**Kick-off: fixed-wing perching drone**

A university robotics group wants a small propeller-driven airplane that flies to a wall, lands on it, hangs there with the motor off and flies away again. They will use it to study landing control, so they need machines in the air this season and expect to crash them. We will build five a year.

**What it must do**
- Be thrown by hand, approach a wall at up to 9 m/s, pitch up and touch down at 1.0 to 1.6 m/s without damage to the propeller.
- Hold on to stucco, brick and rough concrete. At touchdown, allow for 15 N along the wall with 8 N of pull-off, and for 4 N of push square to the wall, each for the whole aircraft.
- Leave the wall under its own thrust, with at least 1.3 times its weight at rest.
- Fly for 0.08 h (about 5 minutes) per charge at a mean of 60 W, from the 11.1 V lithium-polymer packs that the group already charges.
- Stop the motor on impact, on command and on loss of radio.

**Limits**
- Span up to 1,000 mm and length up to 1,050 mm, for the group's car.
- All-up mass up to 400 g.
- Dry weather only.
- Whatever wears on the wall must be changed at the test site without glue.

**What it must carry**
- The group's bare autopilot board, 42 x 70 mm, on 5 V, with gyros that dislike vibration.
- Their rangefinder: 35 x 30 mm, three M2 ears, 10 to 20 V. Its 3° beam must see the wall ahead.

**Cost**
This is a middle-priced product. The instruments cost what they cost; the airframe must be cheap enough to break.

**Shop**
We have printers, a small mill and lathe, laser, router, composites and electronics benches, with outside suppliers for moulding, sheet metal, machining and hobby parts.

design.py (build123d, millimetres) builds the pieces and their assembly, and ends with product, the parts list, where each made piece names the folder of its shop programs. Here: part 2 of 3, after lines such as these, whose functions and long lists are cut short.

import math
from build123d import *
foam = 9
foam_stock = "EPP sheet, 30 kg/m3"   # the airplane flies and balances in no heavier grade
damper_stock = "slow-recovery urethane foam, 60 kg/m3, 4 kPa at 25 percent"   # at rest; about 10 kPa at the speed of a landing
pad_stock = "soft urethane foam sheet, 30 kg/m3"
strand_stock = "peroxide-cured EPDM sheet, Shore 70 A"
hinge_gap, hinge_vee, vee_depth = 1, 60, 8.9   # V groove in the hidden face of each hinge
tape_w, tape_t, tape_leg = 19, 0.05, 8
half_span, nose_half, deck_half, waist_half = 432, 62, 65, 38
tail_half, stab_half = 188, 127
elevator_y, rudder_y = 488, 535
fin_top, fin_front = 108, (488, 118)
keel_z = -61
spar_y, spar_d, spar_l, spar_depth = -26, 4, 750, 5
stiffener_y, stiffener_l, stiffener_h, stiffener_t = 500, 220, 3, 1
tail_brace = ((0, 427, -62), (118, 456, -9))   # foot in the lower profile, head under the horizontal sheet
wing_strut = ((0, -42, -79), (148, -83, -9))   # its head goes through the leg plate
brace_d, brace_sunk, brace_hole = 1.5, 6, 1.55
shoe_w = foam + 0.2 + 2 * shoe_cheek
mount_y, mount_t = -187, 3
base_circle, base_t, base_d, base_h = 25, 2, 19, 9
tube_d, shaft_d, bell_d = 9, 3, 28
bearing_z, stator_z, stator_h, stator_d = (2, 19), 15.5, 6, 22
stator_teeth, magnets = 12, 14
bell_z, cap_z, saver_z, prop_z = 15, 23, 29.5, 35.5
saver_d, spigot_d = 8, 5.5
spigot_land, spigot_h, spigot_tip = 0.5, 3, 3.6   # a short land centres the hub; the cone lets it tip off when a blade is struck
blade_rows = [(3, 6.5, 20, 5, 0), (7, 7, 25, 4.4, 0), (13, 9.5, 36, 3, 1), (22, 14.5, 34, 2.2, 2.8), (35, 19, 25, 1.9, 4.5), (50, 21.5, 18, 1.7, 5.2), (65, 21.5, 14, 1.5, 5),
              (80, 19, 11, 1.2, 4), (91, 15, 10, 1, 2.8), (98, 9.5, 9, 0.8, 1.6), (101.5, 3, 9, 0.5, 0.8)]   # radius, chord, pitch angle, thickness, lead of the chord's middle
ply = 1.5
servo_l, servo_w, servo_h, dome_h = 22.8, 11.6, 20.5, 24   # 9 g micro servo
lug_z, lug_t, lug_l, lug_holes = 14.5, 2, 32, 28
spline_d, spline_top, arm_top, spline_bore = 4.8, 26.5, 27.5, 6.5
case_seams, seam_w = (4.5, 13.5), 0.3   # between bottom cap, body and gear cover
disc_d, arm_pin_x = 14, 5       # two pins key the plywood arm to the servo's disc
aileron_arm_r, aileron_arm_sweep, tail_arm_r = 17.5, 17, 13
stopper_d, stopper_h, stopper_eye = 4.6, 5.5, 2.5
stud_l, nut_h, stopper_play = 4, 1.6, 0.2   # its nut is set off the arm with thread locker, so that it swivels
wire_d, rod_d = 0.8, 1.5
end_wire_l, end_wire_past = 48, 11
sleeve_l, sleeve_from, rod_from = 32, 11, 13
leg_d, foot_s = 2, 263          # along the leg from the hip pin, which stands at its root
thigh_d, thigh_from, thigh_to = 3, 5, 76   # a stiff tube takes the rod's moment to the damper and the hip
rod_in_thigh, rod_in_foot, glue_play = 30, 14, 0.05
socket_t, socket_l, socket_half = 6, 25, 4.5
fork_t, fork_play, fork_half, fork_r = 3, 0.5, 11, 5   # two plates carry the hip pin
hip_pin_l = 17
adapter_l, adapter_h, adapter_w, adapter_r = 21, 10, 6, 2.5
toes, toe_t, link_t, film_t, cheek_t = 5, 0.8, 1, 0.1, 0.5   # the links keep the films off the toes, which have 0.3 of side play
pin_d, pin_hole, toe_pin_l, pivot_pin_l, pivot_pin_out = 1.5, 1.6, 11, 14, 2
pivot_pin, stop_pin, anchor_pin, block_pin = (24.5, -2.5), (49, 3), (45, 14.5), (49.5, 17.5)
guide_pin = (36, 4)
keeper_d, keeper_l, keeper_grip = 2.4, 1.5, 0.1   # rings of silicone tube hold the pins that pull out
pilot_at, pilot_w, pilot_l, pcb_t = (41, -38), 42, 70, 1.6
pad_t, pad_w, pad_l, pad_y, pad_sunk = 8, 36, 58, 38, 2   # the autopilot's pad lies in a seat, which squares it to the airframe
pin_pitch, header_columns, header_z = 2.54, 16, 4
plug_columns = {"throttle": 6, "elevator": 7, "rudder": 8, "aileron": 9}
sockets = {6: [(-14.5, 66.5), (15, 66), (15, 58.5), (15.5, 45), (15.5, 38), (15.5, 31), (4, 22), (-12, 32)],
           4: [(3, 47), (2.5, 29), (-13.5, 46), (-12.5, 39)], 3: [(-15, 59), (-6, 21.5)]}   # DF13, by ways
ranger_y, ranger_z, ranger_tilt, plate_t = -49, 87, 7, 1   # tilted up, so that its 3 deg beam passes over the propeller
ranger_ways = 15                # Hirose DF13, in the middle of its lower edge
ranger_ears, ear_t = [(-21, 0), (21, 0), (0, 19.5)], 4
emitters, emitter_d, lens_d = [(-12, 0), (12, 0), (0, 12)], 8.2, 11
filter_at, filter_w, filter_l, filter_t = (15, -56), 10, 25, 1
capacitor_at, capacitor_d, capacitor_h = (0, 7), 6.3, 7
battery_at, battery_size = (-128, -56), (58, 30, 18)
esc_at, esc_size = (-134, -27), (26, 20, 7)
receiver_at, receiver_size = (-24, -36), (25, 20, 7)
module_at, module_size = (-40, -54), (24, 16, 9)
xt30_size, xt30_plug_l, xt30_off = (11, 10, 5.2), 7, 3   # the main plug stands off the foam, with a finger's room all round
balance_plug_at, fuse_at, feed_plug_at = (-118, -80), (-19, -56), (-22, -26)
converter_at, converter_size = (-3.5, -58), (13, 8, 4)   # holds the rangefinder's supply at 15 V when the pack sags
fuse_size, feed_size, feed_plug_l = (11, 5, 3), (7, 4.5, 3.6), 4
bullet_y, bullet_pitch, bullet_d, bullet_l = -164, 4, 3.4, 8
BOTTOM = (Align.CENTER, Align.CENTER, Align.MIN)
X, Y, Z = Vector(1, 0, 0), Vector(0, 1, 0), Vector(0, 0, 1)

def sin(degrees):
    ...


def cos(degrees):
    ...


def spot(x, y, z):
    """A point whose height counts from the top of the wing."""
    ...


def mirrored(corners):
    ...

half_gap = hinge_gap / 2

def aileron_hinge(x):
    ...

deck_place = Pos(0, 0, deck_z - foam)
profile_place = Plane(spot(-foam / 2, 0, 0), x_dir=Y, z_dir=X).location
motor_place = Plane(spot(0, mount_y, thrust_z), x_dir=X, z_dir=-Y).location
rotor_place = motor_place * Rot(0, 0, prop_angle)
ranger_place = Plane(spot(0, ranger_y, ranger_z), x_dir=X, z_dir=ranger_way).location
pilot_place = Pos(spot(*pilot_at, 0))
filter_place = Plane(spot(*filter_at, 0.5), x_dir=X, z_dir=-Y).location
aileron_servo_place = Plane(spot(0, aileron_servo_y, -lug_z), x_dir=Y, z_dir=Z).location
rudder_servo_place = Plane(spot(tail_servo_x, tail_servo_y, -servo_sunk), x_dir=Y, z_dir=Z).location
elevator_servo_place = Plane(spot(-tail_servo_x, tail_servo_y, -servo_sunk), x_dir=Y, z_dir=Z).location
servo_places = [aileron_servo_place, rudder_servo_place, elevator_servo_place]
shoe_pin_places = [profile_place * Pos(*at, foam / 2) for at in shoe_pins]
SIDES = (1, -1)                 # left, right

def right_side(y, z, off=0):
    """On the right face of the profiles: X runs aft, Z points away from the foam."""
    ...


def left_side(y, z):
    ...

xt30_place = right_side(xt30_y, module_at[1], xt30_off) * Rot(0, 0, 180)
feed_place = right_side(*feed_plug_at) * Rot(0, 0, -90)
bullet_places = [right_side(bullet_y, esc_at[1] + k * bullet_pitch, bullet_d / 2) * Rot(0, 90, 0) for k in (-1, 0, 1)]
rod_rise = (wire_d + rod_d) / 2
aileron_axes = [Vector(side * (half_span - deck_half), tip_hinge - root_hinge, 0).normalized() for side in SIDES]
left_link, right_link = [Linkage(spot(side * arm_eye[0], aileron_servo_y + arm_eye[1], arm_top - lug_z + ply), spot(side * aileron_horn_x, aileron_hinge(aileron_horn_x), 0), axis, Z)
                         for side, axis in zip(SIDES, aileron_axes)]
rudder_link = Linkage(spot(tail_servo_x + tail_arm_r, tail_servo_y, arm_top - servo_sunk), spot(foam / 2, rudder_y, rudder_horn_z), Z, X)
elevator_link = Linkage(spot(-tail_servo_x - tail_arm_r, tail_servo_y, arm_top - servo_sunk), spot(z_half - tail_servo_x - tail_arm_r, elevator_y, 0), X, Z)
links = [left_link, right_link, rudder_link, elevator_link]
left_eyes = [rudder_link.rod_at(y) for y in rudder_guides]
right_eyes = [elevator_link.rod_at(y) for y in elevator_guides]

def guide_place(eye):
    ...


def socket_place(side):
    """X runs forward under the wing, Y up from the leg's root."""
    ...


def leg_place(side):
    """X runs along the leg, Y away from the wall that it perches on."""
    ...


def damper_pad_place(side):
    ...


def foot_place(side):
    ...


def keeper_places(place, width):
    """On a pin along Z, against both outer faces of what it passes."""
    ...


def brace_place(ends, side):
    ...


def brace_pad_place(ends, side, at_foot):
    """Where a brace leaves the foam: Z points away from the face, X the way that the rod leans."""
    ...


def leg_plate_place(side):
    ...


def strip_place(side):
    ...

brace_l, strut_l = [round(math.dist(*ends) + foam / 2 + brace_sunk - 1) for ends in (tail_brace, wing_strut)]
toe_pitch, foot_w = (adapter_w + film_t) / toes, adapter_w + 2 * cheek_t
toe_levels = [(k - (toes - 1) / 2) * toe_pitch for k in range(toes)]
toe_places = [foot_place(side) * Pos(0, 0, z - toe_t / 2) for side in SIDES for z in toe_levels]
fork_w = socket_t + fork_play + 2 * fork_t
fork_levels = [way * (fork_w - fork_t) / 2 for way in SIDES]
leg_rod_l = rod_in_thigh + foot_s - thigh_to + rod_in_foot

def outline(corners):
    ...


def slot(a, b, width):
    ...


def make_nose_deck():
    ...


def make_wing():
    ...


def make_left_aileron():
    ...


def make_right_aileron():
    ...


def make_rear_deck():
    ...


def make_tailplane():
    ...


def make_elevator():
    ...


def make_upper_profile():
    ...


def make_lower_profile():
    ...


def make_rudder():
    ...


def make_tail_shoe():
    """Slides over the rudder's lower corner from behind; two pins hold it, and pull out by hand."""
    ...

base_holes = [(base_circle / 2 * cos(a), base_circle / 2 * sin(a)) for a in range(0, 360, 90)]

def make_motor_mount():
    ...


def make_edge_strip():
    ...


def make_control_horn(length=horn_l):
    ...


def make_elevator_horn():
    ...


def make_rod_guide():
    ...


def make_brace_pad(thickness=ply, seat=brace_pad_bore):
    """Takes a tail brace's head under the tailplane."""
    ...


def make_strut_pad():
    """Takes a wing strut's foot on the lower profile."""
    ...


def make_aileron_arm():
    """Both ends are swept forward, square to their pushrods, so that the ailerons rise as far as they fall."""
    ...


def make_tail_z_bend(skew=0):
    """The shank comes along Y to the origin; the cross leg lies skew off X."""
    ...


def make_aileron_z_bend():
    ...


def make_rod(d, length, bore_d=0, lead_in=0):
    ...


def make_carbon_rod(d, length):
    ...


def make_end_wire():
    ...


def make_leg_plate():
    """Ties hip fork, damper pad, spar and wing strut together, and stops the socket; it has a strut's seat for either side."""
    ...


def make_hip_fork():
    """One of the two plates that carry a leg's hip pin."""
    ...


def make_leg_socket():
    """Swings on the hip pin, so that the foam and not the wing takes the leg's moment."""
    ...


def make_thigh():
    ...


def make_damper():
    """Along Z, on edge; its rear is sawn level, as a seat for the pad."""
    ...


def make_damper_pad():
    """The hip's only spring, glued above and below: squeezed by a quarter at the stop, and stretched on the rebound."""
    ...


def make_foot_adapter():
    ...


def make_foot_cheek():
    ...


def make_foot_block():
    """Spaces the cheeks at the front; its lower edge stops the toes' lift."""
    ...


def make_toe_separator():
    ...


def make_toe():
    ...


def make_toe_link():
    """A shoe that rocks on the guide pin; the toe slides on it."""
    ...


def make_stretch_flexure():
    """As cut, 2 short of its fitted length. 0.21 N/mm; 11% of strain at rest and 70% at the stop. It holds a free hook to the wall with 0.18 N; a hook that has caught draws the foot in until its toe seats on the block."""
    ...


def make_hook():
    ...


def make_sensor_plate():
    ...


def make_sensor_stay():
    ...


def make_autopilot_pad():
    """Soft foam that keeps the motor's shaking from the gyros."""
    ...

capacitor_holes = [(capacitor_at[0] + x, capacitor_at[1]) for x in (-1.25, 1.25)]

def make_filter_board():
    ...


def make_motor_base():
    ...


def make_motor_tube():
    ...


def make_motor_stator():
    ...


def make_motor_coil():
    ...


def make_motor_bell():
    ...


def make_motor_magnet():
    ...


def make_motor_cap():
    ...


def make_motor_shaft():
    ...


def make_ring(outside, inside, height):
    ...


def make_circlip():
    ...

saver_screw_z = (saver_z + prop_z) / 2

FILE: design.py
def make_prop_saver():
    with BuildPart() as saver:
        with Locations((0, 0, saver_z)):
            Cylinder(saver_d / 2, prop_z - saver_z, align=BOTTOM)
        with Locations((0, 0, prop_z)):
            Cylinder(spigot_d / 2, spigot_land, align=BOTTOM)
        with Locations((0, 0, prop_z + spigot_land)):
            Cone(spigot_d / 2, spigot_tip / 2, spigot_h - spigot_land, align=BOTTOM)
        with Locations((0, 0, saver_screw_z)):
            Hole(shaft_d / 2 + 0.01)
            Cylinder(1, saver_d + 1, rotation=(90, 0, 0), mode=Mode.SUBTRACT)
    return saver.part


def make_propeller():
    with BuildPart() as propeller:
        for radius, chord, pitch, thick, ahead in blade_rows:
            with BuildSketch(Plane((radius, 0, prop_z + 4), x_dir=(0, cos(pitch), sin(pitch)), z_dir=X)):
                with BuildLine():
                    back = Spline(*[(chord * x + ahead, thick * y) for x, y in ((-0.5, 0), (-0.15, 0.55), (0.2, 0.65), (0.42, 0.4), (0.5, 0))])
                    ThreePointArc(back @ 1, (ahead, -0.35 * thick), back @ 0)
                make_face()
        blade = loft()
        add(blade.rotate(Axis.Z, 180))
        with Locations((0, 0, prop_z)):
            Cylinder(4.4, 8.5, align=BOTTOM)
            Cylinder(spigot_d / 2 + 0.02, 3.5, align=BOTTOM, mode=Mode.SUBTRACT)
        Hole(shaft_d / 2)
    return propeller.part


def make_prop_band():
    """Hooked behind both screws of the saver and stretched to twice its length over both blade roots, which it holds down with 15 N."""
    behind = saver_screw_z - 1.65
    half = [(0, 5.3, behind), (2.6, 5.4, saver_screw_z), (5, 4.6, prop_z + 3.5), (5.5, 3.2, prop_z + 7), (5.6, 0, prop_z + 7.65), (5.5, -2.9, prop_z + 5.3), (5, -4.4, prop_z + 2), (2.6, -5.4, saver_screw_z), (0, -5.3, behind)]
    knot, knot_tails = (-5.3, 5.2, prop_z + 2), [((-1.5, 4, 1), 5), ((1.5, 4, -1), 3)]
    with BuildPart() as band:
        with BuildLine() as path:
            Spline(*half, tangents=[X, -X])
        with BuildSketch(Plane(half[0], z_dir=X)):
            Circle(0.7)
        strand = sweep(path=path.wire())
        add(strand.rotate(Axis.Z, 180))
        with Locations(knot):
            Sphere(1.2)
        for way, length in knot_tails:
            with Locations(Plane(knot, z_dir=way)):
                Cylinder(0.6, length, align=BOTTOM)
    return band.part


# ---------------------------------------------------------------- bought: servos, Z along the output
def spline_sketch():
    with BuildSketch() as sketch:
        Polygon(*[((spline_d / 2 - 0.25 * (k % 2)) * cos(9 * k), (spline_d / 2 - 0.25 * (k % 2)) * sin(9 * k)) for k in range(40)], align=None)
    return sketch.sketch


def make_servo_case():
    middle = servo_l / 2 - servo_w / 2
    with BuildPart() as case:
        with BuildSketch():
            with Locations((middle, 0)):
                RectangleRounded(servo_l, servo_w, 0.8)
        extrude(amount=servo_h)
        with BuildSketch(*[Plane.XY.offset(z) for z in case_seams]):
            with Locations((middle, 0)):
                Rectangle(servo_l + 1, servo_w + 1)
                RectangleRounded(servo_l - 2 * seam_w, servo_w - 2 * seam_w, 0.5, mode=Mode.SUBTRACT)
        extrude(amount=seam_w, mode=Mode.SUBTRACT)
        with BuildSketch(Plane.XY.offset(lug_z)):
            with Locations((middle, 0)):
                RectangleRounded(lug_l, servo_w, 1)
                with GridLocations(lug_holes, 1, 2, 1):
                    Circle(1, mode=Mode.SUBTRACT)
                with GridLocations(lug_l - 1, 1, 2, 1):
                    Rectangle(2, 1.1, mode=Mode.SUBTRACT)
        extrude(amount=lug_t)
        with BuildSketch(Plane.XY.offset(servo_h)):
            Circle(servo_w / 2 - 0.1)
            with Locations((6, 0)):
                Circle(2.7)
        extrude(amount=dome_h - servo_h)
        fillet(case.edges().group_by(Axis.Z)[-1], 0.5)
        with Locations((0, 0, servo_h - 3)):
            Cylinder(spline_d / 2 + 0.05, dome_h, align=BOTTOM, mode=Mode.SUBTRACT)
    return case.part


def make_servo_output():
    with BuildPart() as output:
        with Locations((0, 0, servo_h - 3)):
            Cylinder(spline_d / 2, dome_h - servo_h + 3, align=BOTTOM)
        with BuildSketch(Plane.XY.offset(dome_h)):
            add(spline_sketch())
        extrude(amount=spline_top - dome_h)
        with Locations((0, 0, spline_top)):
            Hole(1, spline_bore)
    return output.part


def make_servo_arm(reach=tail_arm_r):
    with BuildPart() as arm:
        with BuildSketch(Plane.XY.offset(arm_top - ply)):
            if reach:
                add(outline([(-2.3, -reach - 2.4, 2.1), (2.3, -reach - 2.4, 2.1), (3.3, 0), (-3.3, 0)]))
                with Locations((0, -reach)):
                    Circle(1.05, mode=Mode.SUBTRACT)
                with Locations((0, 3.5 - reach), (0, 6 - reach)):
                    Circle(0.5, mode=Mode.SUBTRACT)
            else:
                Circle(disc_d / 2)
                with GridLocations(1, 2 * arm_pin_x, 1, 2):
                    Circle(pin_hole / 2, mode=Mode.SUBTRACT)
        extrude(amount=ply)
        with Locations((0, 0, dome_h + 0.3)):
            Cylinder(3.4, arm_top - dome_h - 0.3, align=BOTTOM)
        with BuildSketch(Plane.XY.offset(dome_h)):
            add(spline_sketch())
        extrude(amount=spline_top - dome_h, mode=Mode.SUBTRACT)
        with Locations((0, 0, arm_top)):
            Hole(1.1)
    return arm.part


def make_servo_disc():
    return make_servo_arm(0)


def make_stopper():
    with BuildPart() as stopper:
        Cylinder(stopper_d / 2, stopper_h, align=BOTTOM)
        chamfer(stopper.edges().group_by(Axis.Z)[-1], 0.3)
        with Locations((0, 0, -stud_l)):
            Cylinder(1, stud_l, align=BOTTOM)
        with Locations((0, 0, stopper_eye)):
            Cylinder(0.5, stopper_d + 1, rotation=(0, 90, 0), mode=Mode.SUBTRACT)
            Cylinder(1, stopper_h, align=BOTTOM, mode=Mode.SUBTRACT)
    return stopper.part


def make_rod_sleeve():
    with BuildPart() as sleeve:
        with BuildSketch():
            SlotOverall(wire_d + rod_d + 1.1, rod_d + 1.1)
        extrude(amount=sleeve_l)
        chamfer(sleeve.edges().filter_by(Plane.XY), 0.35)
        with BuildSketch():
            SlotOverall(wire_d + rod_d + 0.04, rod_d + 0.04)
        extrude(amount=sleeve_l, mode=Mode.SUBTRACT)
    return sleeve.part


def make_slab(length, width, height, radius=0):
    with BuildPart() as slab:
        Box(length, width, height, align=BOTTOM)
        if radius:
            fillet(slab.edges(), radius)
    return slab.part


def make_screw(d, length, head_d, head_h, point=0.24):
    """Pan head with a cross recess; the origin is under the head."""
    with BuildPart() as screw:
        Cylinder(head_d / 2, head_h, align=BOTTOM)
        fillet(screw.edges().group_by(Axis.Z)[-1], head_h / 2)
        with Locations((0, 0, point - length)):
            Cylinder(d / 2, length - point, align=BOTTOM)
        with Locations((0, 0, -length)):
            Cone(max(d / 2 - point, 0.2), d / 2, point, align=BOTTOM)
        with BuildSketch(Plane.XY.offset(head_h)):
            Rectangle(d, 0.45)
            Rectangle(0.45, d)
        extrude(amount=-0.9, mode=Mode.SUBTRACT)
    return screw.part


def make_nut():
    with BuildPart() as nut:
        with BuildSketch():
            RegularPolygon(2, 6, major_radius=False)
            Circle(1, mode=Mode.SUBTRACT)
        extrude(amount=nut_h)
        with BuildSketch(Plane.XZ):
            Polygon((0, 0), (2, 0), (2.4, 0.3), (2.4, nut_h - 0.3), (2, nut_h), (0, nut_h), align=None)
        revolve(axis=Axis.Z, mode=Mode.INTERSECT)
    return nut.part


def make_set_screw():
    with BuildPart() as screw:
        with Locations((0, 0, -5)):
            Cylinder(1.5, 5, align=BOTTOM)
        chamfer(screw.edges().group_by(Axis.Z)[0], 0.36)
        with BuildSketch():
            RegularPolygon(0.75, 6, major_radius=False)
        extrude(amount=-1.2, mode=Mode.SUBTRACT)
    return screw.part


# ---------------------------------------------------------------- bought: Pixhawk without its case, from the middle of its front edge
board_z = pad_t - pad_sunk
board_top = board_z + pcb_t
columns = [(k - (header_columns - 1) / 2) * pin_pitch for k in range(header_columns)]
rows = [header_z + k * pin_pitch for k in (-1, 0, 1)]
header_d, pin_w, pin_out = 3.5, 0.64, 6   # servo header: 0.64 square pins at 2.54
socket_d, socket_h, plug_top = 4.4, 3.8, 5.3
chips = [(2, 38, 5, 5), (-5, 44, 3, 5), (-5, 36, 4, 4), (8.6, 50.5, 2, 2), (-14, 13, 6, 4), (-7, 13, 3, 5), (16, 13, 5, 4), (15, 22, 4, 4), (-15, 23, 4, 3), (-14, 52.5, 5, 3)]   # sensors, regulators and buffers
chip_rows = [(-19, 17.5, 13), (-19.3, 27, 6), (11, 26.3, 4), (12, 50, 3), (12, 53.3, 3), (-19.5, 12.5, 1), (-19.5, 22, 1), (-11, 21, 1), (9, 13, 2), (-3, 12.5, 1), (-19.5, 33, 1), (-19.5, 38, 1), (-19.5, 44, 1), (-19.5, 52, 1),
             (-0.5, 33.3, 4), (-0.5, 42.7, 4), (7, 38, 1), (-9.3, 56, 1), (-9.3, 60, 1), (-9.3, 52, 1), (19.5, 22, 1), (11, 22, 1)]   # first place and count of capacitors and resistors
contact_grip = 0.02             # of a plug's contacts on their pins


def make_autopilot_board():
    with BuildPart() as board:
        with BuildSketch(Plane.XY.offset(board_z)):
            RectangleRounded(pilot_w, pilot_l, 1.5, align=(Align.CENTER, Align.MIN))
        extrude(amount=pcb_t)
        with Locations((0, -header_d / 2 + 0.5, header_z)):
            Box(header_columns * pin_pitch, header_d + 1, 3 * pin_pitch)
        with BuildSketch(Plane.XY.offset(board_top)):
            for x, y, w, h in chips:
                with Locations((x, y)):
                    Rectangle(w, h)
        extrude(amount=1)
        with Locations((0.5, 67, board_top + 0.4)):   # memory card
            Box(11, 8, 0.8, align=BOTTOM)
        with Locations((0.5, 66, board_top)):
            Box(11, 6, 0.4, align=BOTTOM)
        add([make_header_pins().moved(Pos(x, 0, 0)) for x in columns], mode=Mode.SUBTRACT)
    return board.part


def make_header_pins():
    """One column of three right-angle pins, on the carrier inside the header."""
    with BuildPart() as pins:
        with BuildSketch(Plane.YZ):
            for k, z in enumerate(rows):
                back = (3 - k) * pin_pitch
                with Locations((-header_d - pin_out, z - pin_w / 2)):
                    Rectangle(header_d + pin_out + back, pin_w, align=Align.MIN)
                with Locations((back - pin_w / 2, z - pin_w / 2)):
                    Rectangle(pin_w, board_top + 0.9 - z + pin_w / 2, align=Align.MIN)
            with Locations((-header_d / 2, header_z)):
                Rectangle(0.3, 2 * pin_pitch)
        extrude(amount=pin_w / 2, both=True)
        with Locations([(0, k * pin_pitch, board_top) for k in (1, 2, 3)]):
            Cone(0.9, 0.5, 0.7, align=BOTTOM)
    return pins.part


def socket_w(ways):
    return 1.25 * (ways - 1) + 3.9   # Hirose DF13, 1.25 pitch


def make_df13_socket(ways):
    with BuildPart() as socket:
        Box(socket_w(ways), socket_d, socket_h, align=BOTTOM)
        with Locations((0, 0, 1)):
            Box(socket_w(ways) - 1.2, 3, socket_h, align=BOTTOM, mode=Mode.SUBTRACT)
        with Locations((0, 0, 1)):
            with GridLocations(1.25, 1, ways, 1):
                Box(0.35, 0.35, 2, align=BOTTOM)
    return socket.part


def make_df13_plug(ways):
    with BuildPart() as plug:
        with Locations((0, 0, 1)):
            Box(socket_w(ways) - 1.2, 3, plug_top - 1, align=BOTTOM)
            with GridLocations(1.25, 1, ways, 1):
                Box(0.35 - contact_grip, 0.35 - contact_grip, 2.2, align=BOTTOM, mode=Mode.SUBTRACT)
    return plug.part


plug_l = 14


def make_servo_plug():
    with BuildPart() as plug:
        with Locations((0, -header_d - plug_l / 2, header_z)):
            Box(2.5, plug_l, 7.7)
        with Locations([(0, -header_d - 3.5, z) for z in rows]):
            Box(pin_w - contact_grip, 7, pin_w - contact_grip, mode=Mode.SUBTRACT)
    return plug.part


# ---------------------------------------------------------------- bought: TeraRanger One, Z forward from its plate
ranger_w, ranger_h, ranger_deep, ranger_rim, ranger_wall = 35, 30, 17, 6, 1.5
ranger_pcb, ranger_pcb_t, emitter_top, lens_top = 4.5, 1, 18, 16
ribbon_x = 1.25 * (ranger_ways - 3) / 2   # three wires go into each end of the plug
ranger_chips = [(side * x, y) for side in SIDES for x, y in ((6.8, 11.8), (7, 7.3), (14.3, 6.2), (14.6, 12.3), (5.5, -11.8), (14.3, -6.2), (14.6, -12.3))]   # capacitors and resistors in the frame's windows
ranger_socket_place = ranger_place * Plane((0, socket_h - ranger_h / 2, ranger_pcb - socket_d / 2), x_dir=X, z_dir=-Y).location   # behind the board


def make_ranger_frame():
    with BuildPart() as frame:
        with BuildSketch(Plane.XZ):
            Polygon((lens_d / 2, ranger_deep), (7, ranger_deep), (19, ranger_rim - 0.5), (19, 3), (16.5, ranger_rim - 0.5), (lens_d / 2, ranger_deep - 2.5), align=None)
        revolve(axis=Axis.Z)
        with BuildSketch():
            Circle(7)
            for x, y in emitters:
                add(slot((0, 0), (x, y), 8))
            with Locations(emitters):
                Circle(emitter_d / 2 + ranger_wall)
            add(slot((0, 0), (0, -12.5), 4))
        extrude(amount=ranger_deep, mode=Mode.INTERSECT)
        with BuildSketch():
            RectangleRounded(ranger_w, ranger_h, 1.5)
            Rectangle(ranger_w - 2 * ranger_wall, ranger_h - 2 * ranger_wall, mode=Mode.SUBTRACT)
        extrude(amount=ranger_rim)
        with BuildSketch():
            for x, y in ranger_ears:
                add(slot((0.7 * x, 0.7 * y), (x, y), 6))
            Rectangle(ranger_w - 2 * ranger_wall, ranger_h - 2 * ranger_wall, mode=Mode.SUBTRACT)
        extrude(amount=ear_t)
        with Locations((0, (ranger_wall - ranger_h) / 2, ranger_rim)):
            Box(4, ranger_wall, 3, align=BOTTOM)
        with Locations((0, (ranger_wall - ranger_h) / 2, 0)):
            Box(socket_w(ranger_ways) + 0.4, ranger_wall, ranger_pcb, align=BOTTOM, mode=Mode.SUBTRACT)
        with Locations([(x, y, ranger_pcb) for x, y in emitters]):
            Cylinder(emitter_d / 2, ranger_deep, align=BOTTOM, mode=Mode.SUBTRACT)
        with Locations(ranger_ears):
            Hole(1)
    return frame.part


def make_ranger_optics():
    with BuildPart() as optics:
        with Locations((0, 0, ranger_pcb)):
            Box(ranger_w - 2 * ranger_wall, ranger_h - 2 * ranger_wall, ranger_pcb_t, align=BOTTOM)
        with Locations([(x, y, ranger_pcb) for x, y in emitters]):
            Cylinder(emitter_d / 2, emitter_top - ranger_pcb, align=BOTTOM)
        fillet(optics.edges().group_by(Axis.Z)[-1], 1.5)
        with Locations((0, 0, ranger_pcb)):
            Cylinder(lens_d / 2, lens_top - ranger_pcb, align=BOTTOM)
        with Locations((0, 0, lens_top - 2)):
            Cone(3, 4.6, 2, align=BOTTOM, mode=Mode.SUBTRACT)
        with Locations([(x, y, ranger_pcb + ranger_pcb_t) for x in (-11, 11) for y in (-9.5, 9.5)]):
            Box(4, 3, 0.8, align=BOTTOM)
    return optics.part


# ---------------------------------------------------------------- bought: sleeve, capacitor and plugs
def make_filter_sleeve():
    room = [(-filter_w / 2, -1.2, 0.9), (filter_w / 2, -1.2, 0.9), (filter_w / 2, filter_t + 2, 1.5), (-filter_w / 2, filter_t + 2, 1.5)]
    skin = [(x + math.copysign(0.4, x), y + math.copysign(0.4, y), r + 0.4) for x, y, r in room]
    with BuildPart() as sleeve:
        with BuildSketch(Plane.XZ.offset(0.5)):
            add(outline(skin))
        extrude(amount=-filter_l - 0.5)
        with BuildSketch(Plane.XZ):
            add(outline(room))
        extrude(amount=-filter_l, mode=Mode.SUBTRACT)
        with Locations((*capacitor_at, filter_t)):
            Cylinder(capacitor_d / 2 + 0.2, 5, align=BOTTOM, mode=Mode.SUBTRACT)
        with Locations((0, 0.2, -2)):   # open behind the soldered leads
            Box(filter_w - 1.6, capacitor_at[1] + 1.5, 3, align=(Align.CENTER, Align.MIN, Align.CENTER), mode=Mode.SUBTRACT)
    return sleeve.part


def make_capacitor():
    with BuildPart() as capacitor:
        with Locations((*capacitor_at, filter_t)):
            Cylinder(capacitor_d / 2, capacitor_h, align=BOTTOM)
        fillet(capacitor.edges().group_by(Axis.Z)[-1], 0.5)
        with Locations([(x, y, -0.8) for x, y in capacitor_holes]):
            Cylinder(0.3, filter_t + 0.8, align=BOTTOM)
    return capacitor.part


def make_connector(length, width, height, male):
    """Half of a keyed plug pair that meets at X = 0."""
    wall = 0.8 - contact_grip / 2 * male
    tongue = [(wall - width / 2, wall), (width / 2 - wall, wall), (width / 2 - wall, height - wall - 1), (width / 2 - wall - 1, height - wall), (wall - width / 2, height - wall)]
    with BuildPart() as half:
        Box(length, width, height, align=(Align.MIN if male else Align.MAX, Align.CENTER, Align.MIN))
        with BuildSketch(Plane.YZ):
            add(outline(tongue))
        extrude(amount=-5, mode=Mode.ADD if male else Mode.SUBTRACT)
    return half.part


def make_bullet(male):
    """Half of a 2 mm bullet pair in its shrink sleeve, which meets the other at Z = 0."""
    with BuildPart() as half:
        Cylinder(bullet_d / 2, bullet_l, align=(Align.CENTER, Align.CENTER, Align.MAX if male else Align.MIN))
        Cylinder(1 + contact_grip / 2 * male, 5, align=BOTTOM, mode=Mode.ADD if male else Mode.SUBTRACT)
    return half.part


# ---------------------------------------------------------------- hinge tapes
def make_hinge_tape(length):
    """Along X. One strip lies on the face; the other is folded into the V, and sticks to the first in the gap."""
    lip = Vector(half_gap, vee_depth - foam - half_gap / math.tan(math.radians(hinge_vee / 2)))
    end, inward = lip + Vector(sin(hinge_vee / 2), -cos(hinge_vee / 2)) * tape_leg, X * tape_t
    half = [(tape_w / 2, tape_t), (tape_w / 2, 0), (half_gap, 0), *[(p.X, p.Y) for p in (lip, end, end - inward, lip - inward)], (half_gap - tape_t, -tape_t)]
    with BuildPart() as tape:
        with BuildSketch(Plane.YZ):
            Polygon(*mirrored(half), *half, align=None)
        extrude(amount=length / 2, both=True)
    return tape.part


aileron_tape_l, elevator_tape_l, rudder_tape_l = 364, 2 * stab_half - 2, fin_top - keel_z - 6
aileron_mid = (deck_half + half_span) / 2
velcro_t = 1.5

if __name__ == "__main__":
    left_aileron, right_aileron = make_left_aileron(), make_right_aileron()
    foam_parts = {"Wing": make_wing(), "Nose deck": make_nose_deck(), "Rear deck": make_rear_deck(), "Tailplane": make_tailplane(),
                  "Upper profile": make_upper_profile(), "Lower profile": make_lower_profile(), "Left aileron": left_aileron, "Right aileron": right_aileron,
                  "Elevator": make_elevator(), "Rudder": make_rudder()}
    damper, damper_pad, brace_pad, strut_pad = make_damper(), make_damper_pad(), make_brace_pad(), make_strut_pad()
    horn, guide, strip, stay = make_control_horn(), make_rod_guide(), make_edge_strip(), make_sensor_stay()
    aileron_tape, brace, strut = make_hinge_tape(aileron_tape_l), make_carbon_rod(brace_d, brace_l), make_carbon_rod(brace_d, strut_l)
    case, output, servo_arm, stopper, nut = make_servo_case(), make_servo_output(), make_servo_arm(), make_stopper(), make_nut()
    z_bend, aileron_z_bend, end_wire, sleeve = make_tail_z_bend(), make_aileron_z_bend(), make_end_wire(), make_rod_sleeve()
    aileron_rod, leg_rod = make_carbon_rod(rod_d, left_link.rod_l), make_carbon_rod(leg_d, leg_rod_l)
    screw_3, screw_5, tapping_screw = make_screw(2, 3, 4, 1.6), make_screw(2, 5, 4, 1.6), make_screw(2, 6, 3.8, 1.66, 1.6)
    leg_plate, leg_socket, adapter, cheek, separator = make_leg_plate(), make_leg_socket(), make_foot_adapter(), make_foot_cheek(), make_toe_separator()
    toe, toe_link, stretch_flexure, foot_block, hook = make_toe(), make_toe_link(), make_stretch_flexure(), make_foot_block(), make_hook()
    hip_fork, thigh, keeper = make_hip_fork(), make_thigh(), make_ring(keeper_d, pin_d - keeper_grip, keeper_l)
    hip_pin, long_pin, short_pin, flush_pin, arm_pin = [make_carbon_rod(pin_d, length) for length in (hip_pin_l, pivot_pin_l, toe_pin_l, foot_w, 2 * ply)]
    coil, magnet, inner_ring, outer_ring = make_motor_coil(), make_motor_magnet(), make_ring(4.3, 3, 3), make_ring(7, 4.5, 3)
    header_pins, servo_plug, passive = make_header_pins(), make_servo_plug(), make_slab(2, 1.25, 0.9)
    df13 = {ways: make_df13_socket(ways) for ways in sockets}
    motor_plug, motor_socket = make_bullet(True), make_bullet(False)
    assembly = Compound(children=[
        deck_place * foam_parts["Wing"],  # Wing-1
        deck_place * foam_parts["Nose deck"],  # Nose deck-1
        deck_place * foam_parts["Rear deck"],  # Rear deck-1
        deck_place * foam_parts["Tailplane"],  # Tailplane-1
        profile_place * foam_parts["Upper profile"],  # Upper profile-1
        profile_place * foam_parts["Lower profile"],  # Lower profile-1
        deck_place * left_aileron,  # Left aileron-1
        deck_place * right_aileron,  # Right aileron-1
        deck_place * foam_parts["Elevator"],  # Elevator-1
        profile_place * foam_parts["Rudder"],  # Rudder-1
        profile_place * make_tail_shoe(),  # Tail shoe-1
        *[place * Pos(0, 0, -hip_pin_l / 2) * hip_pin for place in shoe_pin_places],  # Shoe pin
        *[place * keeper for pin_place in shoe_pin_places for place in keeper_places(pin_place, shoe_w)],  # Shoe keeper
        *[Plane(spot(side * aileron_mid, aileron_hinge(aileron_mid), 0), x_dir=axis, z_dir=Z).location * aileron_tape for side, axis in zip(SIDES, aileron_axes)],  # Aileron hinge tape
        Pos(spot(0, elevator_y, 0)) * make_hinge_tape(elevator_tape_l),  # Elevator hinge tape-1
        Plane(spot(foam / 2, rudder_y, (fin_top + keel_z) / 2), x_dir=Z, z_dir=X).location * make_hinge_tape(rudder_tape_l),  # Rudder hinge tape-1
        Plane(spot(-spar_l / 2, spar_y, spar_depth - foam - spar_d / 2), z_dir=X).location * make_rod(spar_d, spar_l, 3),  # Wing spar-1

        Pos(spot(0, stiffener_y, -foam)) * make_slab(stiffener_l, stiffener_t, stiffener_h),  # Elevator stiffener-1
        *[brace_place(tail_brace, side) * brace for side in SIDES],  # Tail brace
        *[brace_place(wing_strut, side) * strut for side in SIDES],  # Wing strut
        *[brace_pad_place(tail_brace, side, False) * brace_pad for side in SIDES],  # Brace pad
        *[brace_pad_place(wing_strut, side, True) * strut_pad for side in SIDES],  # Strut pad
        *[strip_place(side) * strip for side in SIDES],  # Edge strip
        motor_place * Pos(0, 0, -mount_t) * make_motor_mount(),  # Motor mount-1
        motor_place * make_motor_base(),  # Motor base-1
        *[motor_place * Pos(x, y, base_t) * tapping_screw for x, y in base_holes],  # Base screw
        motor_place * Plane((0, 0, 5.5), z_dir=(1, 1, 0)).location * Pos(0, 0, tube_d / 2 + 5) * make_set_screw(),  # Motor set screw-1
        motor_place * make_motor_tube(),  # Motor bearing tube-1
        motor_place * make_motor_stator(),  # Motor stator-1
        *[motor_place * Rot(0, 0, k * 360 / stator_teeth) * coil for k in range(stator_teeth)],  # Motor coil
        *[motor_place * Pos(0, 0, z) * outer_ring for z in bearing_z],  # Motor bearing outer ring
        *[rotor_place * Pos(0, 0, z) * inner_ring for z in bearing_z],  # Motor bearing inner ring
        rotor_place * make_motor_shaft(),  # Motor shaft-1
        rotor_place * Pos(0, 0, bearing_z[0] - 0.6) * make_circlip(),  # Motor circlip-1
        rotor_place * make_motor_cap(),  # Motor cap-1
        rotor_place * make_motor_bell(),  # Motor rotor bell-1
        *[rotor_place * Rot(0, 0, k * 360 / magnets) * magnet for k in range(magnets)],  # Motor magnet
        rotor_place * make_prop_saver(),  # Prop saver-1
        *[rotor_place * Plane((0, way * (shaft_d / 2 + 5), saver_screw_z), z_dir=Y * way).location * screw_5 for way in SIDES],  # Saver screw
        rotor_place * make_propeller(),  # Propeller-1
        rotor_place * make_prop_band(),  # Prop band-1
        *[place * case for place in servo_places],  # Servo case
        *[place * output for place in servo_places],  # Servo output
        aileron_servo_place * make_servo_disc(),  # Servo disc-1
        aileron_servo_place * Pos(0, 0, arm_top) * Rot(0, 0, -90) * make_aileron_arm(),  # Aileron arm-1
        *[place * servo_arm for place in (rudder_servo_place, elevator_servo_place * Rot(0, 0, 180))],  # Servo arm
        *[aileron_servo_place * Pos(0, side * arm_pin_x, arm_top - ply) * arm_pin for side in SIDES],  # Arm pin
        aileron_servo_place * Pos(0, 0, arm_top + ply) * make_screw(2, 8, 4, 1.6),  # Disc screw-1
        *[place * Pos(0, 0, arm_top) * screw_5 for place in servo_places[1:]],  # Arm screw
        *[link.stopper_place() * stopper for link in links],  # Linkage stopper
        *[link.stopper_place() * Pos(0, 0, -ply - stopper_play - nut_h) * nut for link in links],  # Stopper nut
        *[link.stopper_place() * Pos(0, 0, stopper_eye + wire_d / 2 + 3) * screw_3 for link in links],  # Stopper screw
        *[link.along(-end_wire_past) * end_wire for link in links],  # End wire
        *[link.along(rod_from, rod_rise) * aileron_rod for link in links[:2]],  # Aileron pushrod
        rudder_link.along(rod_from, rod_rise) * make_carbon_rod(rod_d, rudder_link.rod_l),  # Rudder pushrod-1
        elevator_link.along(rod_from, rod_rise) * make_carbon_rod(rod_d, elevator_link.rod_l),  # Elevator pushrod-1
        *[place * sleeve for link in links for place in link.sleeve_places()],  # Rod sleeve
        *[link.z_bend_place() * aileron_z_bend for link in links[:2]],  # Aileron Z-bend
        *[link.z_bend_place() * z_bend for link in links[2:]],  # Tail Z-bend
        *[link.horn_place() * horn for link in links[:3]],  # Control horn
        elevator_link.horn_place() * make_elevator_horn(),  # Elevator horn-1
        *[guide_place(eye) * guide for eye in left_eyes + right_eyes],  # Rod guide
        *[leg_plate_place(side) * leg_plate for side in SIDES],  # Leg plate
        *[socket_place(side) * Pos(0, 0, z - fork_t / 2) * hip_fork for side in SIDES for z in fork_levels],  # Hip fork
        *[socket_place(side) * Pos(0, 0, -hip_pin_l / 2) * hip_pin for side in SIDES],  # Hip pin
        *[socket_place(side) * Pos(0, 0, -socket_t / 2) * leg_socket for side in SIDES],  # Leg socket
        *[leg_place(side) * Plane((thigh_from, 0, 0), z_dir=X).location * thigh for side in SIDES],  # Thigh
        *[leg_place(side) * Plane((thigh_to - rod_in_thigh, 0, 0), z_dir=X).location * leg_rod for side in SIDES],  # Leg rod
        *[leg_place(side) * Plane((0, 0, 0), x_dir=-Z, z_dir=X).location * damper for side in SIDES],  # Damper
        *[damper_pad_place(side) * damper_pad for side in SIDES],  # Damper pad
        *[foot_place(side) * Pos(0, 0, -adapter_w / 2) * adapter for side in SIDES],  # Foot adapter
        *[foot_place(side) * Pos(0, 0, -adapter_w / 2) * foot_block for side in SIDES],  # Foot block
        *[foot_place(side) * Pos(0, 0, z) * cheek for side in SIDES for z in (-adapter_w / 2 - cheek_t, adapter_w / 2)],  # Foot cheek
        *[foot_place(side) * Pos(0, 0, z + (toe_pitch - film_t) / 2) * separator for side in SIDES for z in toe_levels[:-1]],  # Toe separator
        *[foot_place(side) * Pos(*pivot_pin, -pivot_pin_l / 2 - side * pivot_pin_out) * long_pin for side in SIDES],  # Pivot pin
        *[foot_place(side) * Pos(*at, -toe_pin_l / 2) * short_pin for side in SIDES for at in (stop_pin, anchor_pin)],  # Toe pin
        *[foot_place(side) * Pos(*guide_pin, -toe_pin_l / 2) * short_pin for side in SIDES],  # Guide pin
        *[foot_place(side) * Pos(*block_pin, -foot_w / 2) * flush_pin for side in SIDES],  # Flush pin
        *[place * keeper for side in SIDES for at in (pivot_pin, stop_pin) for place in keeper_places(foot_place(side) * Pos(*at), foot_w)],  # Foot keeper
        *[place * keeper for side in SIDES for place in keeper_places(foot_place(side) * Pos(*guide_pin), foot_w)],  # Guide keeper
        *[place * keeper for side in SIDES for place in keeper_places(socket_place(side), fork_w)],  # Hip keeper
        *[place * toe for place in toe_places],  # Toe
        *[place * Pos(0, 0, toe_t / 2) * hook for place in toe_places],  # Hook
        *[place * Pos(0, 0, (toe_t - link_t) / 2) * toe_link for place in toe_places],  # Toe link
        *[place * stretch_flexure for place in toe_places],  # Stretch flexure
        pilot_place * Pos(0, pad_y, -pad_sunk) * make_autopilot_pad(),  # Autopilot pad-1
        pilot_place * make_autopilot_board(),  # Autopilot board-1
        *[pilot_place * Pos(x, 0, 0) * header_pins for x in columns],  # Autopilot header pins
        *[pilot_place * Pos(x, y, board_top) * df13[6] for x, y in sockets[6]],  # Autopilot socket 6
        *[pilot_place * Pos(x, y, board_top) * df13[4] for x, y in sockets[4]],  # Autopilot socket 4
        *[pilot_place * Pos(x, y, board_top) * df13[3] for x, y in sockets[3]],  # Autopilot socket 3
        pilot_place * Pos(0.5, 57, board_top) * make_slab(14, 12, 1.8),  # Autopilot card holder-1
        pilot_place * Pos(3, 13.5, board_top) * make_slab(7, 6, 1.6),  # Autopilot status lamp-1
        *[pilot_place * Pos(x + 3 * k, y, board_top) * passive for x, y, count in chip_rows for k in range(count)],  # Autopilot passive
        *[pilot_place * Pos(columns[k], 0, 0) * servo_plug for k in plug_columns.values()],  # Servo plug
        pilot_place * Pos(*sockets[6][0], board_top) * make_df13_plug(6),  # Serial plug-1
        pilot_place * Pos(*sockets[3][0], board_top) * make_df13_plug(3),  # Receiver plug-1
        pilot_place * Pos(*sockets[6][-1], board_top) * make_df13_plug(6),  # Power plug-1
        ranger_place * Pos(0, 0, -plate_t) * make_sensor_plate(),  # Sensor plate-1
        *[profile_place * Pos(0, 0, z) * stay for z in (foam, -plate_t)],  # Sensor stay
        ranger_place * make_ranger_frame(),  # Rangefinder frame-1
        ranger_place * make_ranger_optics(),  # Rangefinder optics-1
        *[ranger_place * Pos(x, y, ranger_pcb + ranger_pcb_t) * passive for x, y in ranger_chips],  # Rangefinder passive
        ranger_socket_place * make_df13_socket(ranger_ways),  # Rangefinder socket-1
        ranger_socket_place * make_df13_plug(ranger_ways),  # Rangefinder plug-1
        *[ranger_place * Plane((x, y, -plate_t), z_dir=-Z).location * screw_5 for x, y in ranger_ears],  # Rangefinder screw
        filter_place * make_filter_board(),  # Filter board-1
        filter_place * make_capacitor(),  # Filter capacitor-1
        filter_place * make_filter_sleeve(),  # Filter sleeve-1
        left_side(*receiver_at) * make_slab(*receiver_size, 1),  # Receiver-1
        right_side(*esc_at) * make_slab(*esc_size, 2),  # Speed controller-1
        right_side(*battery_at) * make_slab(50, 25, velcro_t),  # Battery tape-1
        right_side(*battery_at, velcro_t) * make_slab(*battery_size, 2.5),  # Battery-1
        right_side(*module_at) * make_slab(*module_size, 0.5),  # Power module-1
        xt30_place * make_connector(*xt30_size, False),  # Power socket-1
        xt30_place * make_connector(xt30_plug_l, *xt30_size[1:], True),  # Battery plug-1
        right_side(*fuse_at) * make_slab(*fuse_size, 0.5),  # Feed fuse-1
        right_side(*converter_at) * make_slab(*converter_size, 0.5),  # Step-up converter-1
        feed_place * make_connector(*feed_size, False),  # Feed socket-1
        feed_place * make_connector(feed_plug_l, *feed_size[1:], True),  # Feed plug-1
        *[place * motor_socket for place in bullet_places],  # Motor socket
        *[place * motor_plug for place in bullet_places],  # Motor plug
        right_side(*balance_plug_at, velcro_t) * Pos(4, 0, 0) * make_slab(8, 12.4, 4.2),  # Balance plug-1
        right_side(*balance_plug_at) * Pos(4, 0, 0) * make_slab(8, 12, velcro_t),  # Plug tape-1
    ])

    # ------------------------------------------------------------ product
    def copies(piece, *numbers):
        return [f"{piece}-{n}" for n in numbers]

    def every(piece, count):
        return copies(piece, *range(1, count + 1))

    def made(name, material, finish, **more):
        return {name: {"folder": name.lower().replace(" ", "_").replace("-", "_"), "material": material, "finish": finish, **more}}

    def bought(name, what, material, finish, grams, **more):
        return {name: {"bought": what, "material": material, "finish": finish, "grams": grams, **more}}

    def carbon(name, what, area, length, **more):
        return bought(name, f"pultruded carbon {what}, cut to {length}", "carbon fibre", "#17181a plastic", round(area * length * 0.00155, 2), **more)

    def tapped(d, pitch, a, b):
        return {"male": False, "d": d, "pitch": pitch, "from": list(a), "to": list(b)}

    def lead(d, colours, points, spread=None):
        """Wires side by side through points (x, y, height[, the way across them]); spread: their pitch at the first point."""
        path = [spot(*p[:3]) for p in points]
        ways = [((path[min(k + 1, len(path) - 1)] - p).normalized() if k < len(path) - 1 else Vector()) + ((p - path[k - 1]).normalized() if k else Vector()) for k, p in enumerate(path)]
        ways = [w.normalized() for w in ways]
        across = [Vector(p[3]) if len(p) > 3 else Z for p in points]
        across = [(a - w * a.dot(w)).normalized() for a, w in zip(across, ways)]
        pitches = [spread or d] + [d] * (len(path) - 1)
        return [{"d": d, "finish": f"{colour} plastic", "through": [["airframe", p + a * pitch * (n - (len(colours) - 1) / 2), w] for p, a, w, pitch in zip(path, across, ways, pitches)]}
                for n, colour in enumerate(colours)]

    def plug_end(channel):
        x, y = pilot_at[0] + columns[plug_columns[channel]], pilot_at[1] - header_d - plug_l
        return [(x, y, header_z), (x - 0.3, y - 4, header_z)]

    MOTOR = "brushless outrunner motor 2730, 1500 rpm/V, 11.1 V, 12 A, sensorless"
    SERVO = "micro servo 9 g, 4.8 to 6 V, 0.16 N m, 0.1 s/60 deg, plastic gears, potentiometer"
    PILOT = "Pixhawk autopilot without case, 5 V 1.4 W, gyro, accelerometer and barometer"
    RANGER = "TeraRanger One time-of-flight rangefinder, 10 to 20 V, 0.6 W"
    MODULE = "power module for a Pixhawk, 30 A, with XT30 socket, 5.3 V 2 A regulator, and voltage and current sensing"
    WHITE, WOOD, RED, BLACK, CREAM = "#eeebe9 foam", "#d6b083 wood", "#b81c1c paint", "#161618 plastic", "#e2d9bd plastic"
    SERVO_WIRES, BEC_WIRES = ("#f07c20", "#d8321e", "#5a2a1c"), ("#f0f0f0", "#c8202c", "#1a1a1a")   # signal, 5 V and ground: the rows of a Pixhawk's header, from below
    RECEIVER_WIRES = ("#d0404c", "#1a1a1a", "#55565a")   # 3.3 V, ground and signal, as on a Spektrum satellite
    round_area = math.pi / 4

    pieces = {}
    for name in foam_parts:
        pieces |= made(name, "foam", WHITE, stock=foam_stock)
    for name in ("Damper", "Damper pad"):
        pieces |= made(name, "foam", "#dc7566 foam", stock=damper_stock)
    pieces |= made("Autopilot pad", "foam", WHITE, stock=pad_stock)
    for name in ("Motor mount", "Control horn", "Elevator horn", "Rod guide", "Aileron arm", "Leg plate", "Hip fork", "Leg socket", "Brace pad", "Strut pad"):
        pieces |= made(name, "plywood", WOOD)
    pieces |= made("Edge strip", "plywood", "#d2cab6 wood") | made("Foot adapter", "spruce", "#e8cfae wood")
    for name in ("Aileron Z-bend", "Tail Z-bend", "End wire"):
        pieces |= made(name, "stainless spring steel 301", "stainless steel", flexible=True)
    pieces |= (made("Hook", "spring steel", "blackened steel") | made("Toe", "PC", "#879c88 plastic") | made("Toe link", "PC", "#7fa393 plastic")
               | made("Stretch flexure", "rubber EPDM", "#86998a rubber", stock=strand_stock) | made("Foot block", "ABS", "#929a84 plastic") | made("Tail shoe", "ABS", "#929a84 plastic")
               | made("Foot cheek", "PET", "#8d8f78 plastic") | made("Toe separator", "PET", "#8c927c plastic")
               | made("Sensor plate", "PET", "clear") | made("Sensor stay", "PET", "clear") | made("Filter board", "FR4", "green"))
    for name, length in (("Aileron hinge tape", aileron_tape_l), ("Elevator hinge tape", elevator_tape_l), ("Rudder hinge tape", rudder_tape_l)):
        pieces |= bought(name, f"clear hinge tape {tape_w} x {tape_t}, two strips back to back, cut to {length}", "PET", "clear", round(2 * length * tape_w * tape_t * 0.0013, 2), flexible=True)
    pieces |= (carbon("Wing spar", "tube 4 x 3", round_area * (spar_d ** 2 - 9), spar_l) | carbon("Elevator stiffener", "strip 3 x 1", stiffener_h * stiffener_t, stiffener_l)
               | carbon("Tail brace", "rod 1.5", round_area * brace_d ** 2, brace_l) | carbon("Wing strut", "rod 1.5", round_area * brace_d ** 2, strut_l)
               | carbon("Leg rod", "rod 2", round_area * leg_d ** 2, leg_rod_l, flexible=True)
               | carbon("Thigh", "tube 3 x 2", round_area * (thigh_d ** 2 - leg_d ** 2), thigh_to - thigh_from) | carbon("Hip pin", "rod 1.5", round_area * pin_d ** 2, hip_pin_l) | carbon("Shoe pin", "rod 1.5", round_area * pin_d ** 2, hip_pin_l)
               | carbon("Pivot pin", "rod 1.5", round_area * pin_d ** 2, pivot_pin_l) | carbon("Toe pin", "rod 1.5", round_area * pin_d ** 2, toe_pin_l)
               | carbon("Arm pin", "rod 1.5", round_area * pin_d ** 2, 2 * ply)
               | bought("Guide pin", f"pultruded glass-fibre rod 1.5, cut to {toe_pin_l}", "glass fibre", "#9a9c86 plastic", 0.04)
               | bought("Flush pin", f"pultruded glass-fibre rod 1.5, cut to {foot_w:g}", "glass fibre", "#9a9c86 plastic", 0.02))
    for name, colour in (("Foot keeper", "#1c1c1c"), ("Guide keeper", "#8d8f78"), ("Hip keeper", "#1c1c1c"), ("Shoe keeper", "#1c1c1c")):   # stretched over its pin, it holds about 2 N and pulls off by hand
        pieces |= bought(name, f"silicone tube 1 x 2, cut to {keeper_l}", "silicone", f"{colour} rubber", 0.005)
    for name, link in (("Aileron pushrod", left_link), ("Rudder pushrod", rudder_link), ("Elevator pushrod", elevator_link)):
        pieces |= carbon(name, "rod 1.5", round_area * rod_d ** 2, link.rod_l, flexible=True)
    pieces |= (bought("Motor base", "firewall mount for a 2730 motor", "aluminium", RED, 4, threads=[tapped(3, 0.5, (base_d / 2 * cos(45), base_d / 2 * sin(45), 5.5), (tube_d / 2 * cos(45), tube_d / 2 * sin(45), 5.5))])
               | bought("Motor bearing tube", MOTOR, "aluminium", RED, 2.5) | bought("Motor stator", MOTOR, "steel", "steel", 6.5) | bought("Motor coil", MOTOR, "copper", "copper", 0.35)
               | bought("Motor bearing outer ring", MOTOR, "steel", "steel", 0.3) | bought("Motor bearing inner ring", MOTOR, "steel", "steel", 0.15)
               | bought("Motor shaft", MOTOR, "steel", "steel", 2) | bought("Motor circlip", MOTOR, "steel", "blackened steel", 0.1) | bought("Motor cap", MOTOR, "aluminium", RED, 2)
               | bought("Motor rotor bell", MOTOR, "steel", "blackened steel", 4) | bought("Motor magnet", MOTOR, "steel", "nickel", 0.3)
               | bought("Prop saver", "prop saver with a cone seat, for a 3 mm shaft", "aluminium", "aluminium", 0.9, threads=[tapped(2, 0.4, (0, way * saver_d / 2, saver_screw_z), (0, way * shaft_d / 2, saver_screw_z)) for way in SIDES])
               | bought("Propeller", "propeller 8 x 4 inch, direct drive, right-hand", "PP", "#ff5f1a plastic", 5) | bought("Prop band", "rubber band for a prop saver", "rubber", "#d81e50 rubber", 0.1)
               | bought("Servo case", SERVO, "ABS", "#1238b4 plastic", 7.7) | bought("Servo output", SERVO, "acetal (POM)", "white plastic", 0.3, threads=[tapped(2, 0.4, (0, 0, spline_top), (0, 0, spline_top - spline_bore))])
               | bought("Servo arm", "servo arm, 20-tooth spline", "PA6", "white plastic", 0.2) | bought("Servo disc", "servo disc, 20-tooth spline", "PA6", "white plastic", 0.15)
               | bought("Linkage stopper", "linkage stopper for 0.8 wire", "brass", "nickel", 0.7,
                        threads=[tapped(2, 0.4, (0, 0, stopper_h), (0, 0, stopper_eye)), tapped(2, 0.4, (0, 0, -ply), (0, 0, -stud_l)) | {"male": True}])
               | bought("Rod sleeve", "heat-shrink tube 3.2, shrunk", "polyolefin", "#38343a plastic", 0.13)
               | bought("Autopilot board", PILOT, "FR4", "#1d2124 plastic", 15) | bought("Autopilot header pins", PILOT, "brass", "#ddd2a6 paint", 0.2)
               | bought("Autopilot card holder", PILOT, "steel", "nickel", 0.5) | bought("Autopilot status lamp", PILOT, "PC", "white plastic", 0.1)
               | bought("Autopilot passive", PILOT, "ceramic", "#cfc8b4 plastic", 0.01)
               | bought("Servo plug", "servo plug, 3 ways at 2.54", "PA6", BLACK, 0.4) | bought("Receiver plug", "DF13 plug, 3 ways", "PA6", "#8d7a6c plastic", 0.1)
               | bought("Serial plug", "DF13 plug, 6 ways", "PA6", CREAM, 0.15) | bought("Power plug", "DF13 plug, 6 ways", "PA6", CREAM, 0.15)
               | bought("Rangefinder plug", f"DF13 plug, {ranger_ways} ways (DF13-{ranger_ways}S-1.25C)", "PA6", CREAM, 0.3) | bought("Rangefinder socket", RANGER, "PA6", CREAM, 0.35)
               | bought("Rangefinder frame", RANGER, "ABS", "#e6df48 plastic", 3, threads=[tapped(2, 0.4, (x, y, 0), (x, y, ear_t)) for x, y in ranger_ears])
               | bought("Rangefinder optics", RANGER, "FR4", BLACK, 6) | bought("Rangefinder passive", RANGER, "ceramic", "#cfc8b4 plastic", 0.01)
               | bought("Filter capacitor", "electrolytic capacitor 47uF 25V, 6.3 x 7", "aluminium", "#8f8676 paint", 0.4)
               | bought("Filter sleeve", "adhesive-lined heat-shrink cap 12, shrunk", "polyolefin", "#e0bb1e plastic", 0.3)
               | bought("Receiver", "2.4 GHz satellite receiver 3.3 V", "ABS", "#303034 plastic", 3)
               | bought("Speed controller", "brushless speed controller 12 A, 15 A for 10 s, 2 to 3 cells, with 5 V 3 A switching regulator and low-voltage cut-off", "FR4", "#1f3f8f plastic", 11)
               | bought("Battery", "lithium-polymer battery 3S 11.1 V 0.6 Ah 45C", "lithium polymer", "#3a3d44 plastic", 56)
               | bought("Battery tape", "hook-and-loop tape 50 x 25, self-adhesive", "fabric", "black fabric", 0.8)
               | bought("Power module", MODULE, "FR4", BLACK, 5) | bought("Power socket", MODULE, "PA6", "#e0bb1e plastic", 0.9)
               | bought("Battery plug", "XT30 connector, female pins, 15 A, 30 A peak", "PA6", "#e0bb1e plastic", 0.9)
               | bought("Feed fuse", "in-line fuse 0.5 A 125 V, fast, in a shrink sleeve", "polyolefin", BLACK, 0.3)
               | bought("Step-up converter", "step-up converter, 8 to 13 V in, 15 V 0.2 A out, in a shrink sleeve", "FR4", BLACK, 1)
               | bought("Feed socket", "wire-to-wire socket, 2 ways at 1.25, 1 A", "PA6", CREAM, 0.1) | bought("Feed plug", "wire-to-wire plug, 2 ways at 1.25, 1 A", "PA6", CREAM, 0.1)
               | bought("Motor socket", "2 mm bullet socket 20 A, in a shrink sleeve", "brass", BLACK, 0.3) | bought("Motor plug", "2 mm bullet plug 20 A, in a shrink sleeve", "brass", BLACK, 0.25)
               | bought("Plug tape", "hook-and-loop tape 8 x 12, self-adhesive", "fabric", "black fabric", 0.06) | bought("Balance plug", "JST-XH plug, 4 ways", "PA6", "white plastic", 0.3))
    for ways in sockets:
        pieces |= bought(f"Autopilot socket {ways}", PILOT, "PA6", CREAM, 0.15)
    # Screws in metal, and the stoppers' nuts, go in with thread locker; the base screws with a drop of glue.
    pieces |= {"Base screw": {"bought": "TAPPING 2x6"}, "Motor set screw": {"bought": "ISO4026 M3x5", "finish": "zinc steel"}, "Saver screw": {"bought": "ISO7045 M2x5"},
               "Arm screw": {"bought": "ISO7045 M2x5"}, "Disc screw": {"bought": "ISO7045 M2x8"}, "Stopper nut": {"bought": "ISO4032 M2"},
               "Stopper screw": {"bought": "ISO7045 M2x3"}, "Rangefinder screw": {"bought": "ISO7045 M2x5"}}

    # Linkages in the order left aileron, right aileron, rudder, elevator.
    surfaces = ["left aileron", "right aileron", "rudder", "elevator"]
    panels = ["Left aileron-1", "Right aileron-1", "Rudder-1", "Elevator-1"]
    horns, z_bends = every("Control horn", 3) + ["Elevator horn-1"], every("Aileron Z-bend", 2) + every("Tail Z-bend", 2)
    pushrods = every("Aileron pushrod", 2) + ["Rudder pushrod-1", "Elevator pushrod-1"]
    tapes = every("Aileron hinge tape", 2) + ["Rudder hinge tape-1", "Elevator hinge tape-1"]
    hinged_to = [["Wing-1"], ["Wing-1"], ["Upper profile-1", "Lower profile-1"], ["Tailplane-1"]]
    cranks = ["aileron servo", "aileron servo", "rudder servo", "elevator servo"]
    throws = [[-40, 42.5], [-40, 42.5], [-45, 45], [-45, 45]]   # one aileron rises 42.5 while the other falls 40
    bullets = list(zip(every("Motor plug", 3), every("Motor socket", 3)))
    sleeves = [copies("Rod sleeve", 2 * k + 1, 2 * k + 2) for k in range(4)]
    motor_fixed = ["Motor bearing tube-1", "Motor stator-1", *every("Motor coil", stator_teeth), *every("Motor bearing outer ring", 2)]
    motor_turning = ["Motor shaft-1", "Motor cap-1", "Motor rotor bell-1", "Motor circlip-1", *every("Motor magnet", magnets), *every("Motor bearing inner ring", 2)]
    autopilot = ["Autopilot board-1", "Autopilot card holder-1", "Autopilot status lamp-1", *every("Autopilot header pins", header_columns), *every("Autopilot passive", sum(row[2] for row in chip_rows)),
                 *[c for ways, places in sockets.items() for c in every(f"Autopilot socket {ways}", len(places))]]

    bodies = {"airframe": ["Wing-1"],
              "propeller": motor_turning + ["Prop saver-1", "Propeller-1", "Prop band-1", *every("Saver screw", 2)],
              "aileron servo": ["Servo output-1", "Servo disc-1", "Aileron arm-1", "Disc screw-1", *every("Arm pin", 2)],
              "rudder servo": ["Servo output-2", "Servo arm-1", "Arm screw-1"],
              "elevator servo": ["Servo output-3", "Servo arm-2", "Arm screw-2"]}
    joints = [{"name": "propeller", "type": "hinge", "on": "airframe", "moves": "propeller", "at": (motor_place * Pos(0, 0, stator_z)).position, "axis": -Y}]
    joints += [{"name": name, "type": "hinge", "on": "airframe", "moves": name, "at": (place * Pos(0, 0, dome_h)).position, "axis": Z} for name, place in zip(cranks[1:], servo_places)]
    loops, stops, springs = [], [], []
    joins = [[a, b, "glue"] for a, b in (
        ("Wing spar-1", "Wing-1"), ("Nose deck-1", "Wing-1"), ("Rear deck-1", "Wing-1"), ("Tailplane-1", "Rear deck-1"), ("Elevator stiffener-1", "Elevator-1"),
        *[(profile, deck) for profile in ("Upper profile-1", "Lower profile-1") for deck in ("Nose deck-1", "Wing-1", "Rear deck-1", "Tailplane-1")], ("Upper profile-1", "Lower profile-1"),
        *[("Motor mount-1", panel) for panel in ("Nose deck-1", "Upper profile-1", "Lower profile-1")],
        *[(c, panel) for rod, head in (("Tail brace", "Tailplane-1"), ("Wing strut", "Wing-1")) for c in every(rod, 2) for panel in (head, "Lower profile-1")],
        *[(f"{pad}-{n}", c) for pad, rod, panel in (("Brace pad", "Tail brace", "Tailplane-1"), ("Strut pad", "Wing strut", "Lower profile-1")) for n in (1, 2) for c in (f"{rod}-{n}", panel)],
        *zip(every("Wing strut", 2), every("Leg plate", 2)),
        *[(c, "Wing-1") for c in every("Edge strip", 2) + every("Leg plate", 2) + copies("Servo case", 2, 3) + ["Autopilot pad-1", "Filter sleeve-1"]],
        *[(c, "Upper profile-1") for c in every("Rod guide", 6) + every("Sensor stay", 2) + copies("Servo case", 2, 3) + ["Sensor plate-1"]],
        *[(c, "Lower profile-1") for c in ("Speed controller-1", "Receiver-1", "Battery tape-1", "Power module-1", "Step-up converter-1", "Feed fuse-1", "Feed socket-1", "Plug tape-1", *every("Motor socket", 3))],
        *[(c, "Sensor plate-1") for c in every("Sensor stay", 2)],
        ("Servo case-1", "Nose deck-1"), *[(pin, c) for pin in every("Arm pin", 2) for c in ("Aileron arm-1", "Servo disc-1")], ("Autopilot board-1", "Autopilot pad-1"),
        ("Battery-1", "Battery tape-1"), ("Balance plug-1", "Plug tape-1"))]   # these two cling by hook and loop, and pull off by hand
    # Plugs hold by their contacts' springs and pull out by hand, and the band is an endless ring that is stretched on
    joins += [["Filter capacitor-1", "Filter board-1", "solder"], ["Filter sleeve-1", "Filter board-1", "glue"],
              ["Battery plug-1", "Power socket-1", "press"], ["Feed plug-1", "Feed socket-1", "press"], *[[*pair, "press"] for pair in bullets],
              ["Power plug-1", f"Autopilot socket 6-{len(sockets[6])}", "press"], ["Rangefinder plug-1", "Rangefinder socket-1", "press"],
              *[[f"Servo plug-{n + 1}", f"Autopilot header pins-{k + 1}", "press"] for n, k in enumerate(plug_columns.values())],
              ["Serial plug-1", "Autopilot socket 6-1", "press"], ["Receiver plug-1", "Autopilot socket 3-1", "press"],
              *[[c, f"Shoe pin-{n}", "press"] for n in (1, 2) for c in copies("Shoe keeper", 2 * n - 1, 2 * n)],
              *[["Prop band-1", c, "tie"] for c in ("Propeller-1", *every("Saver screw", 2))]]
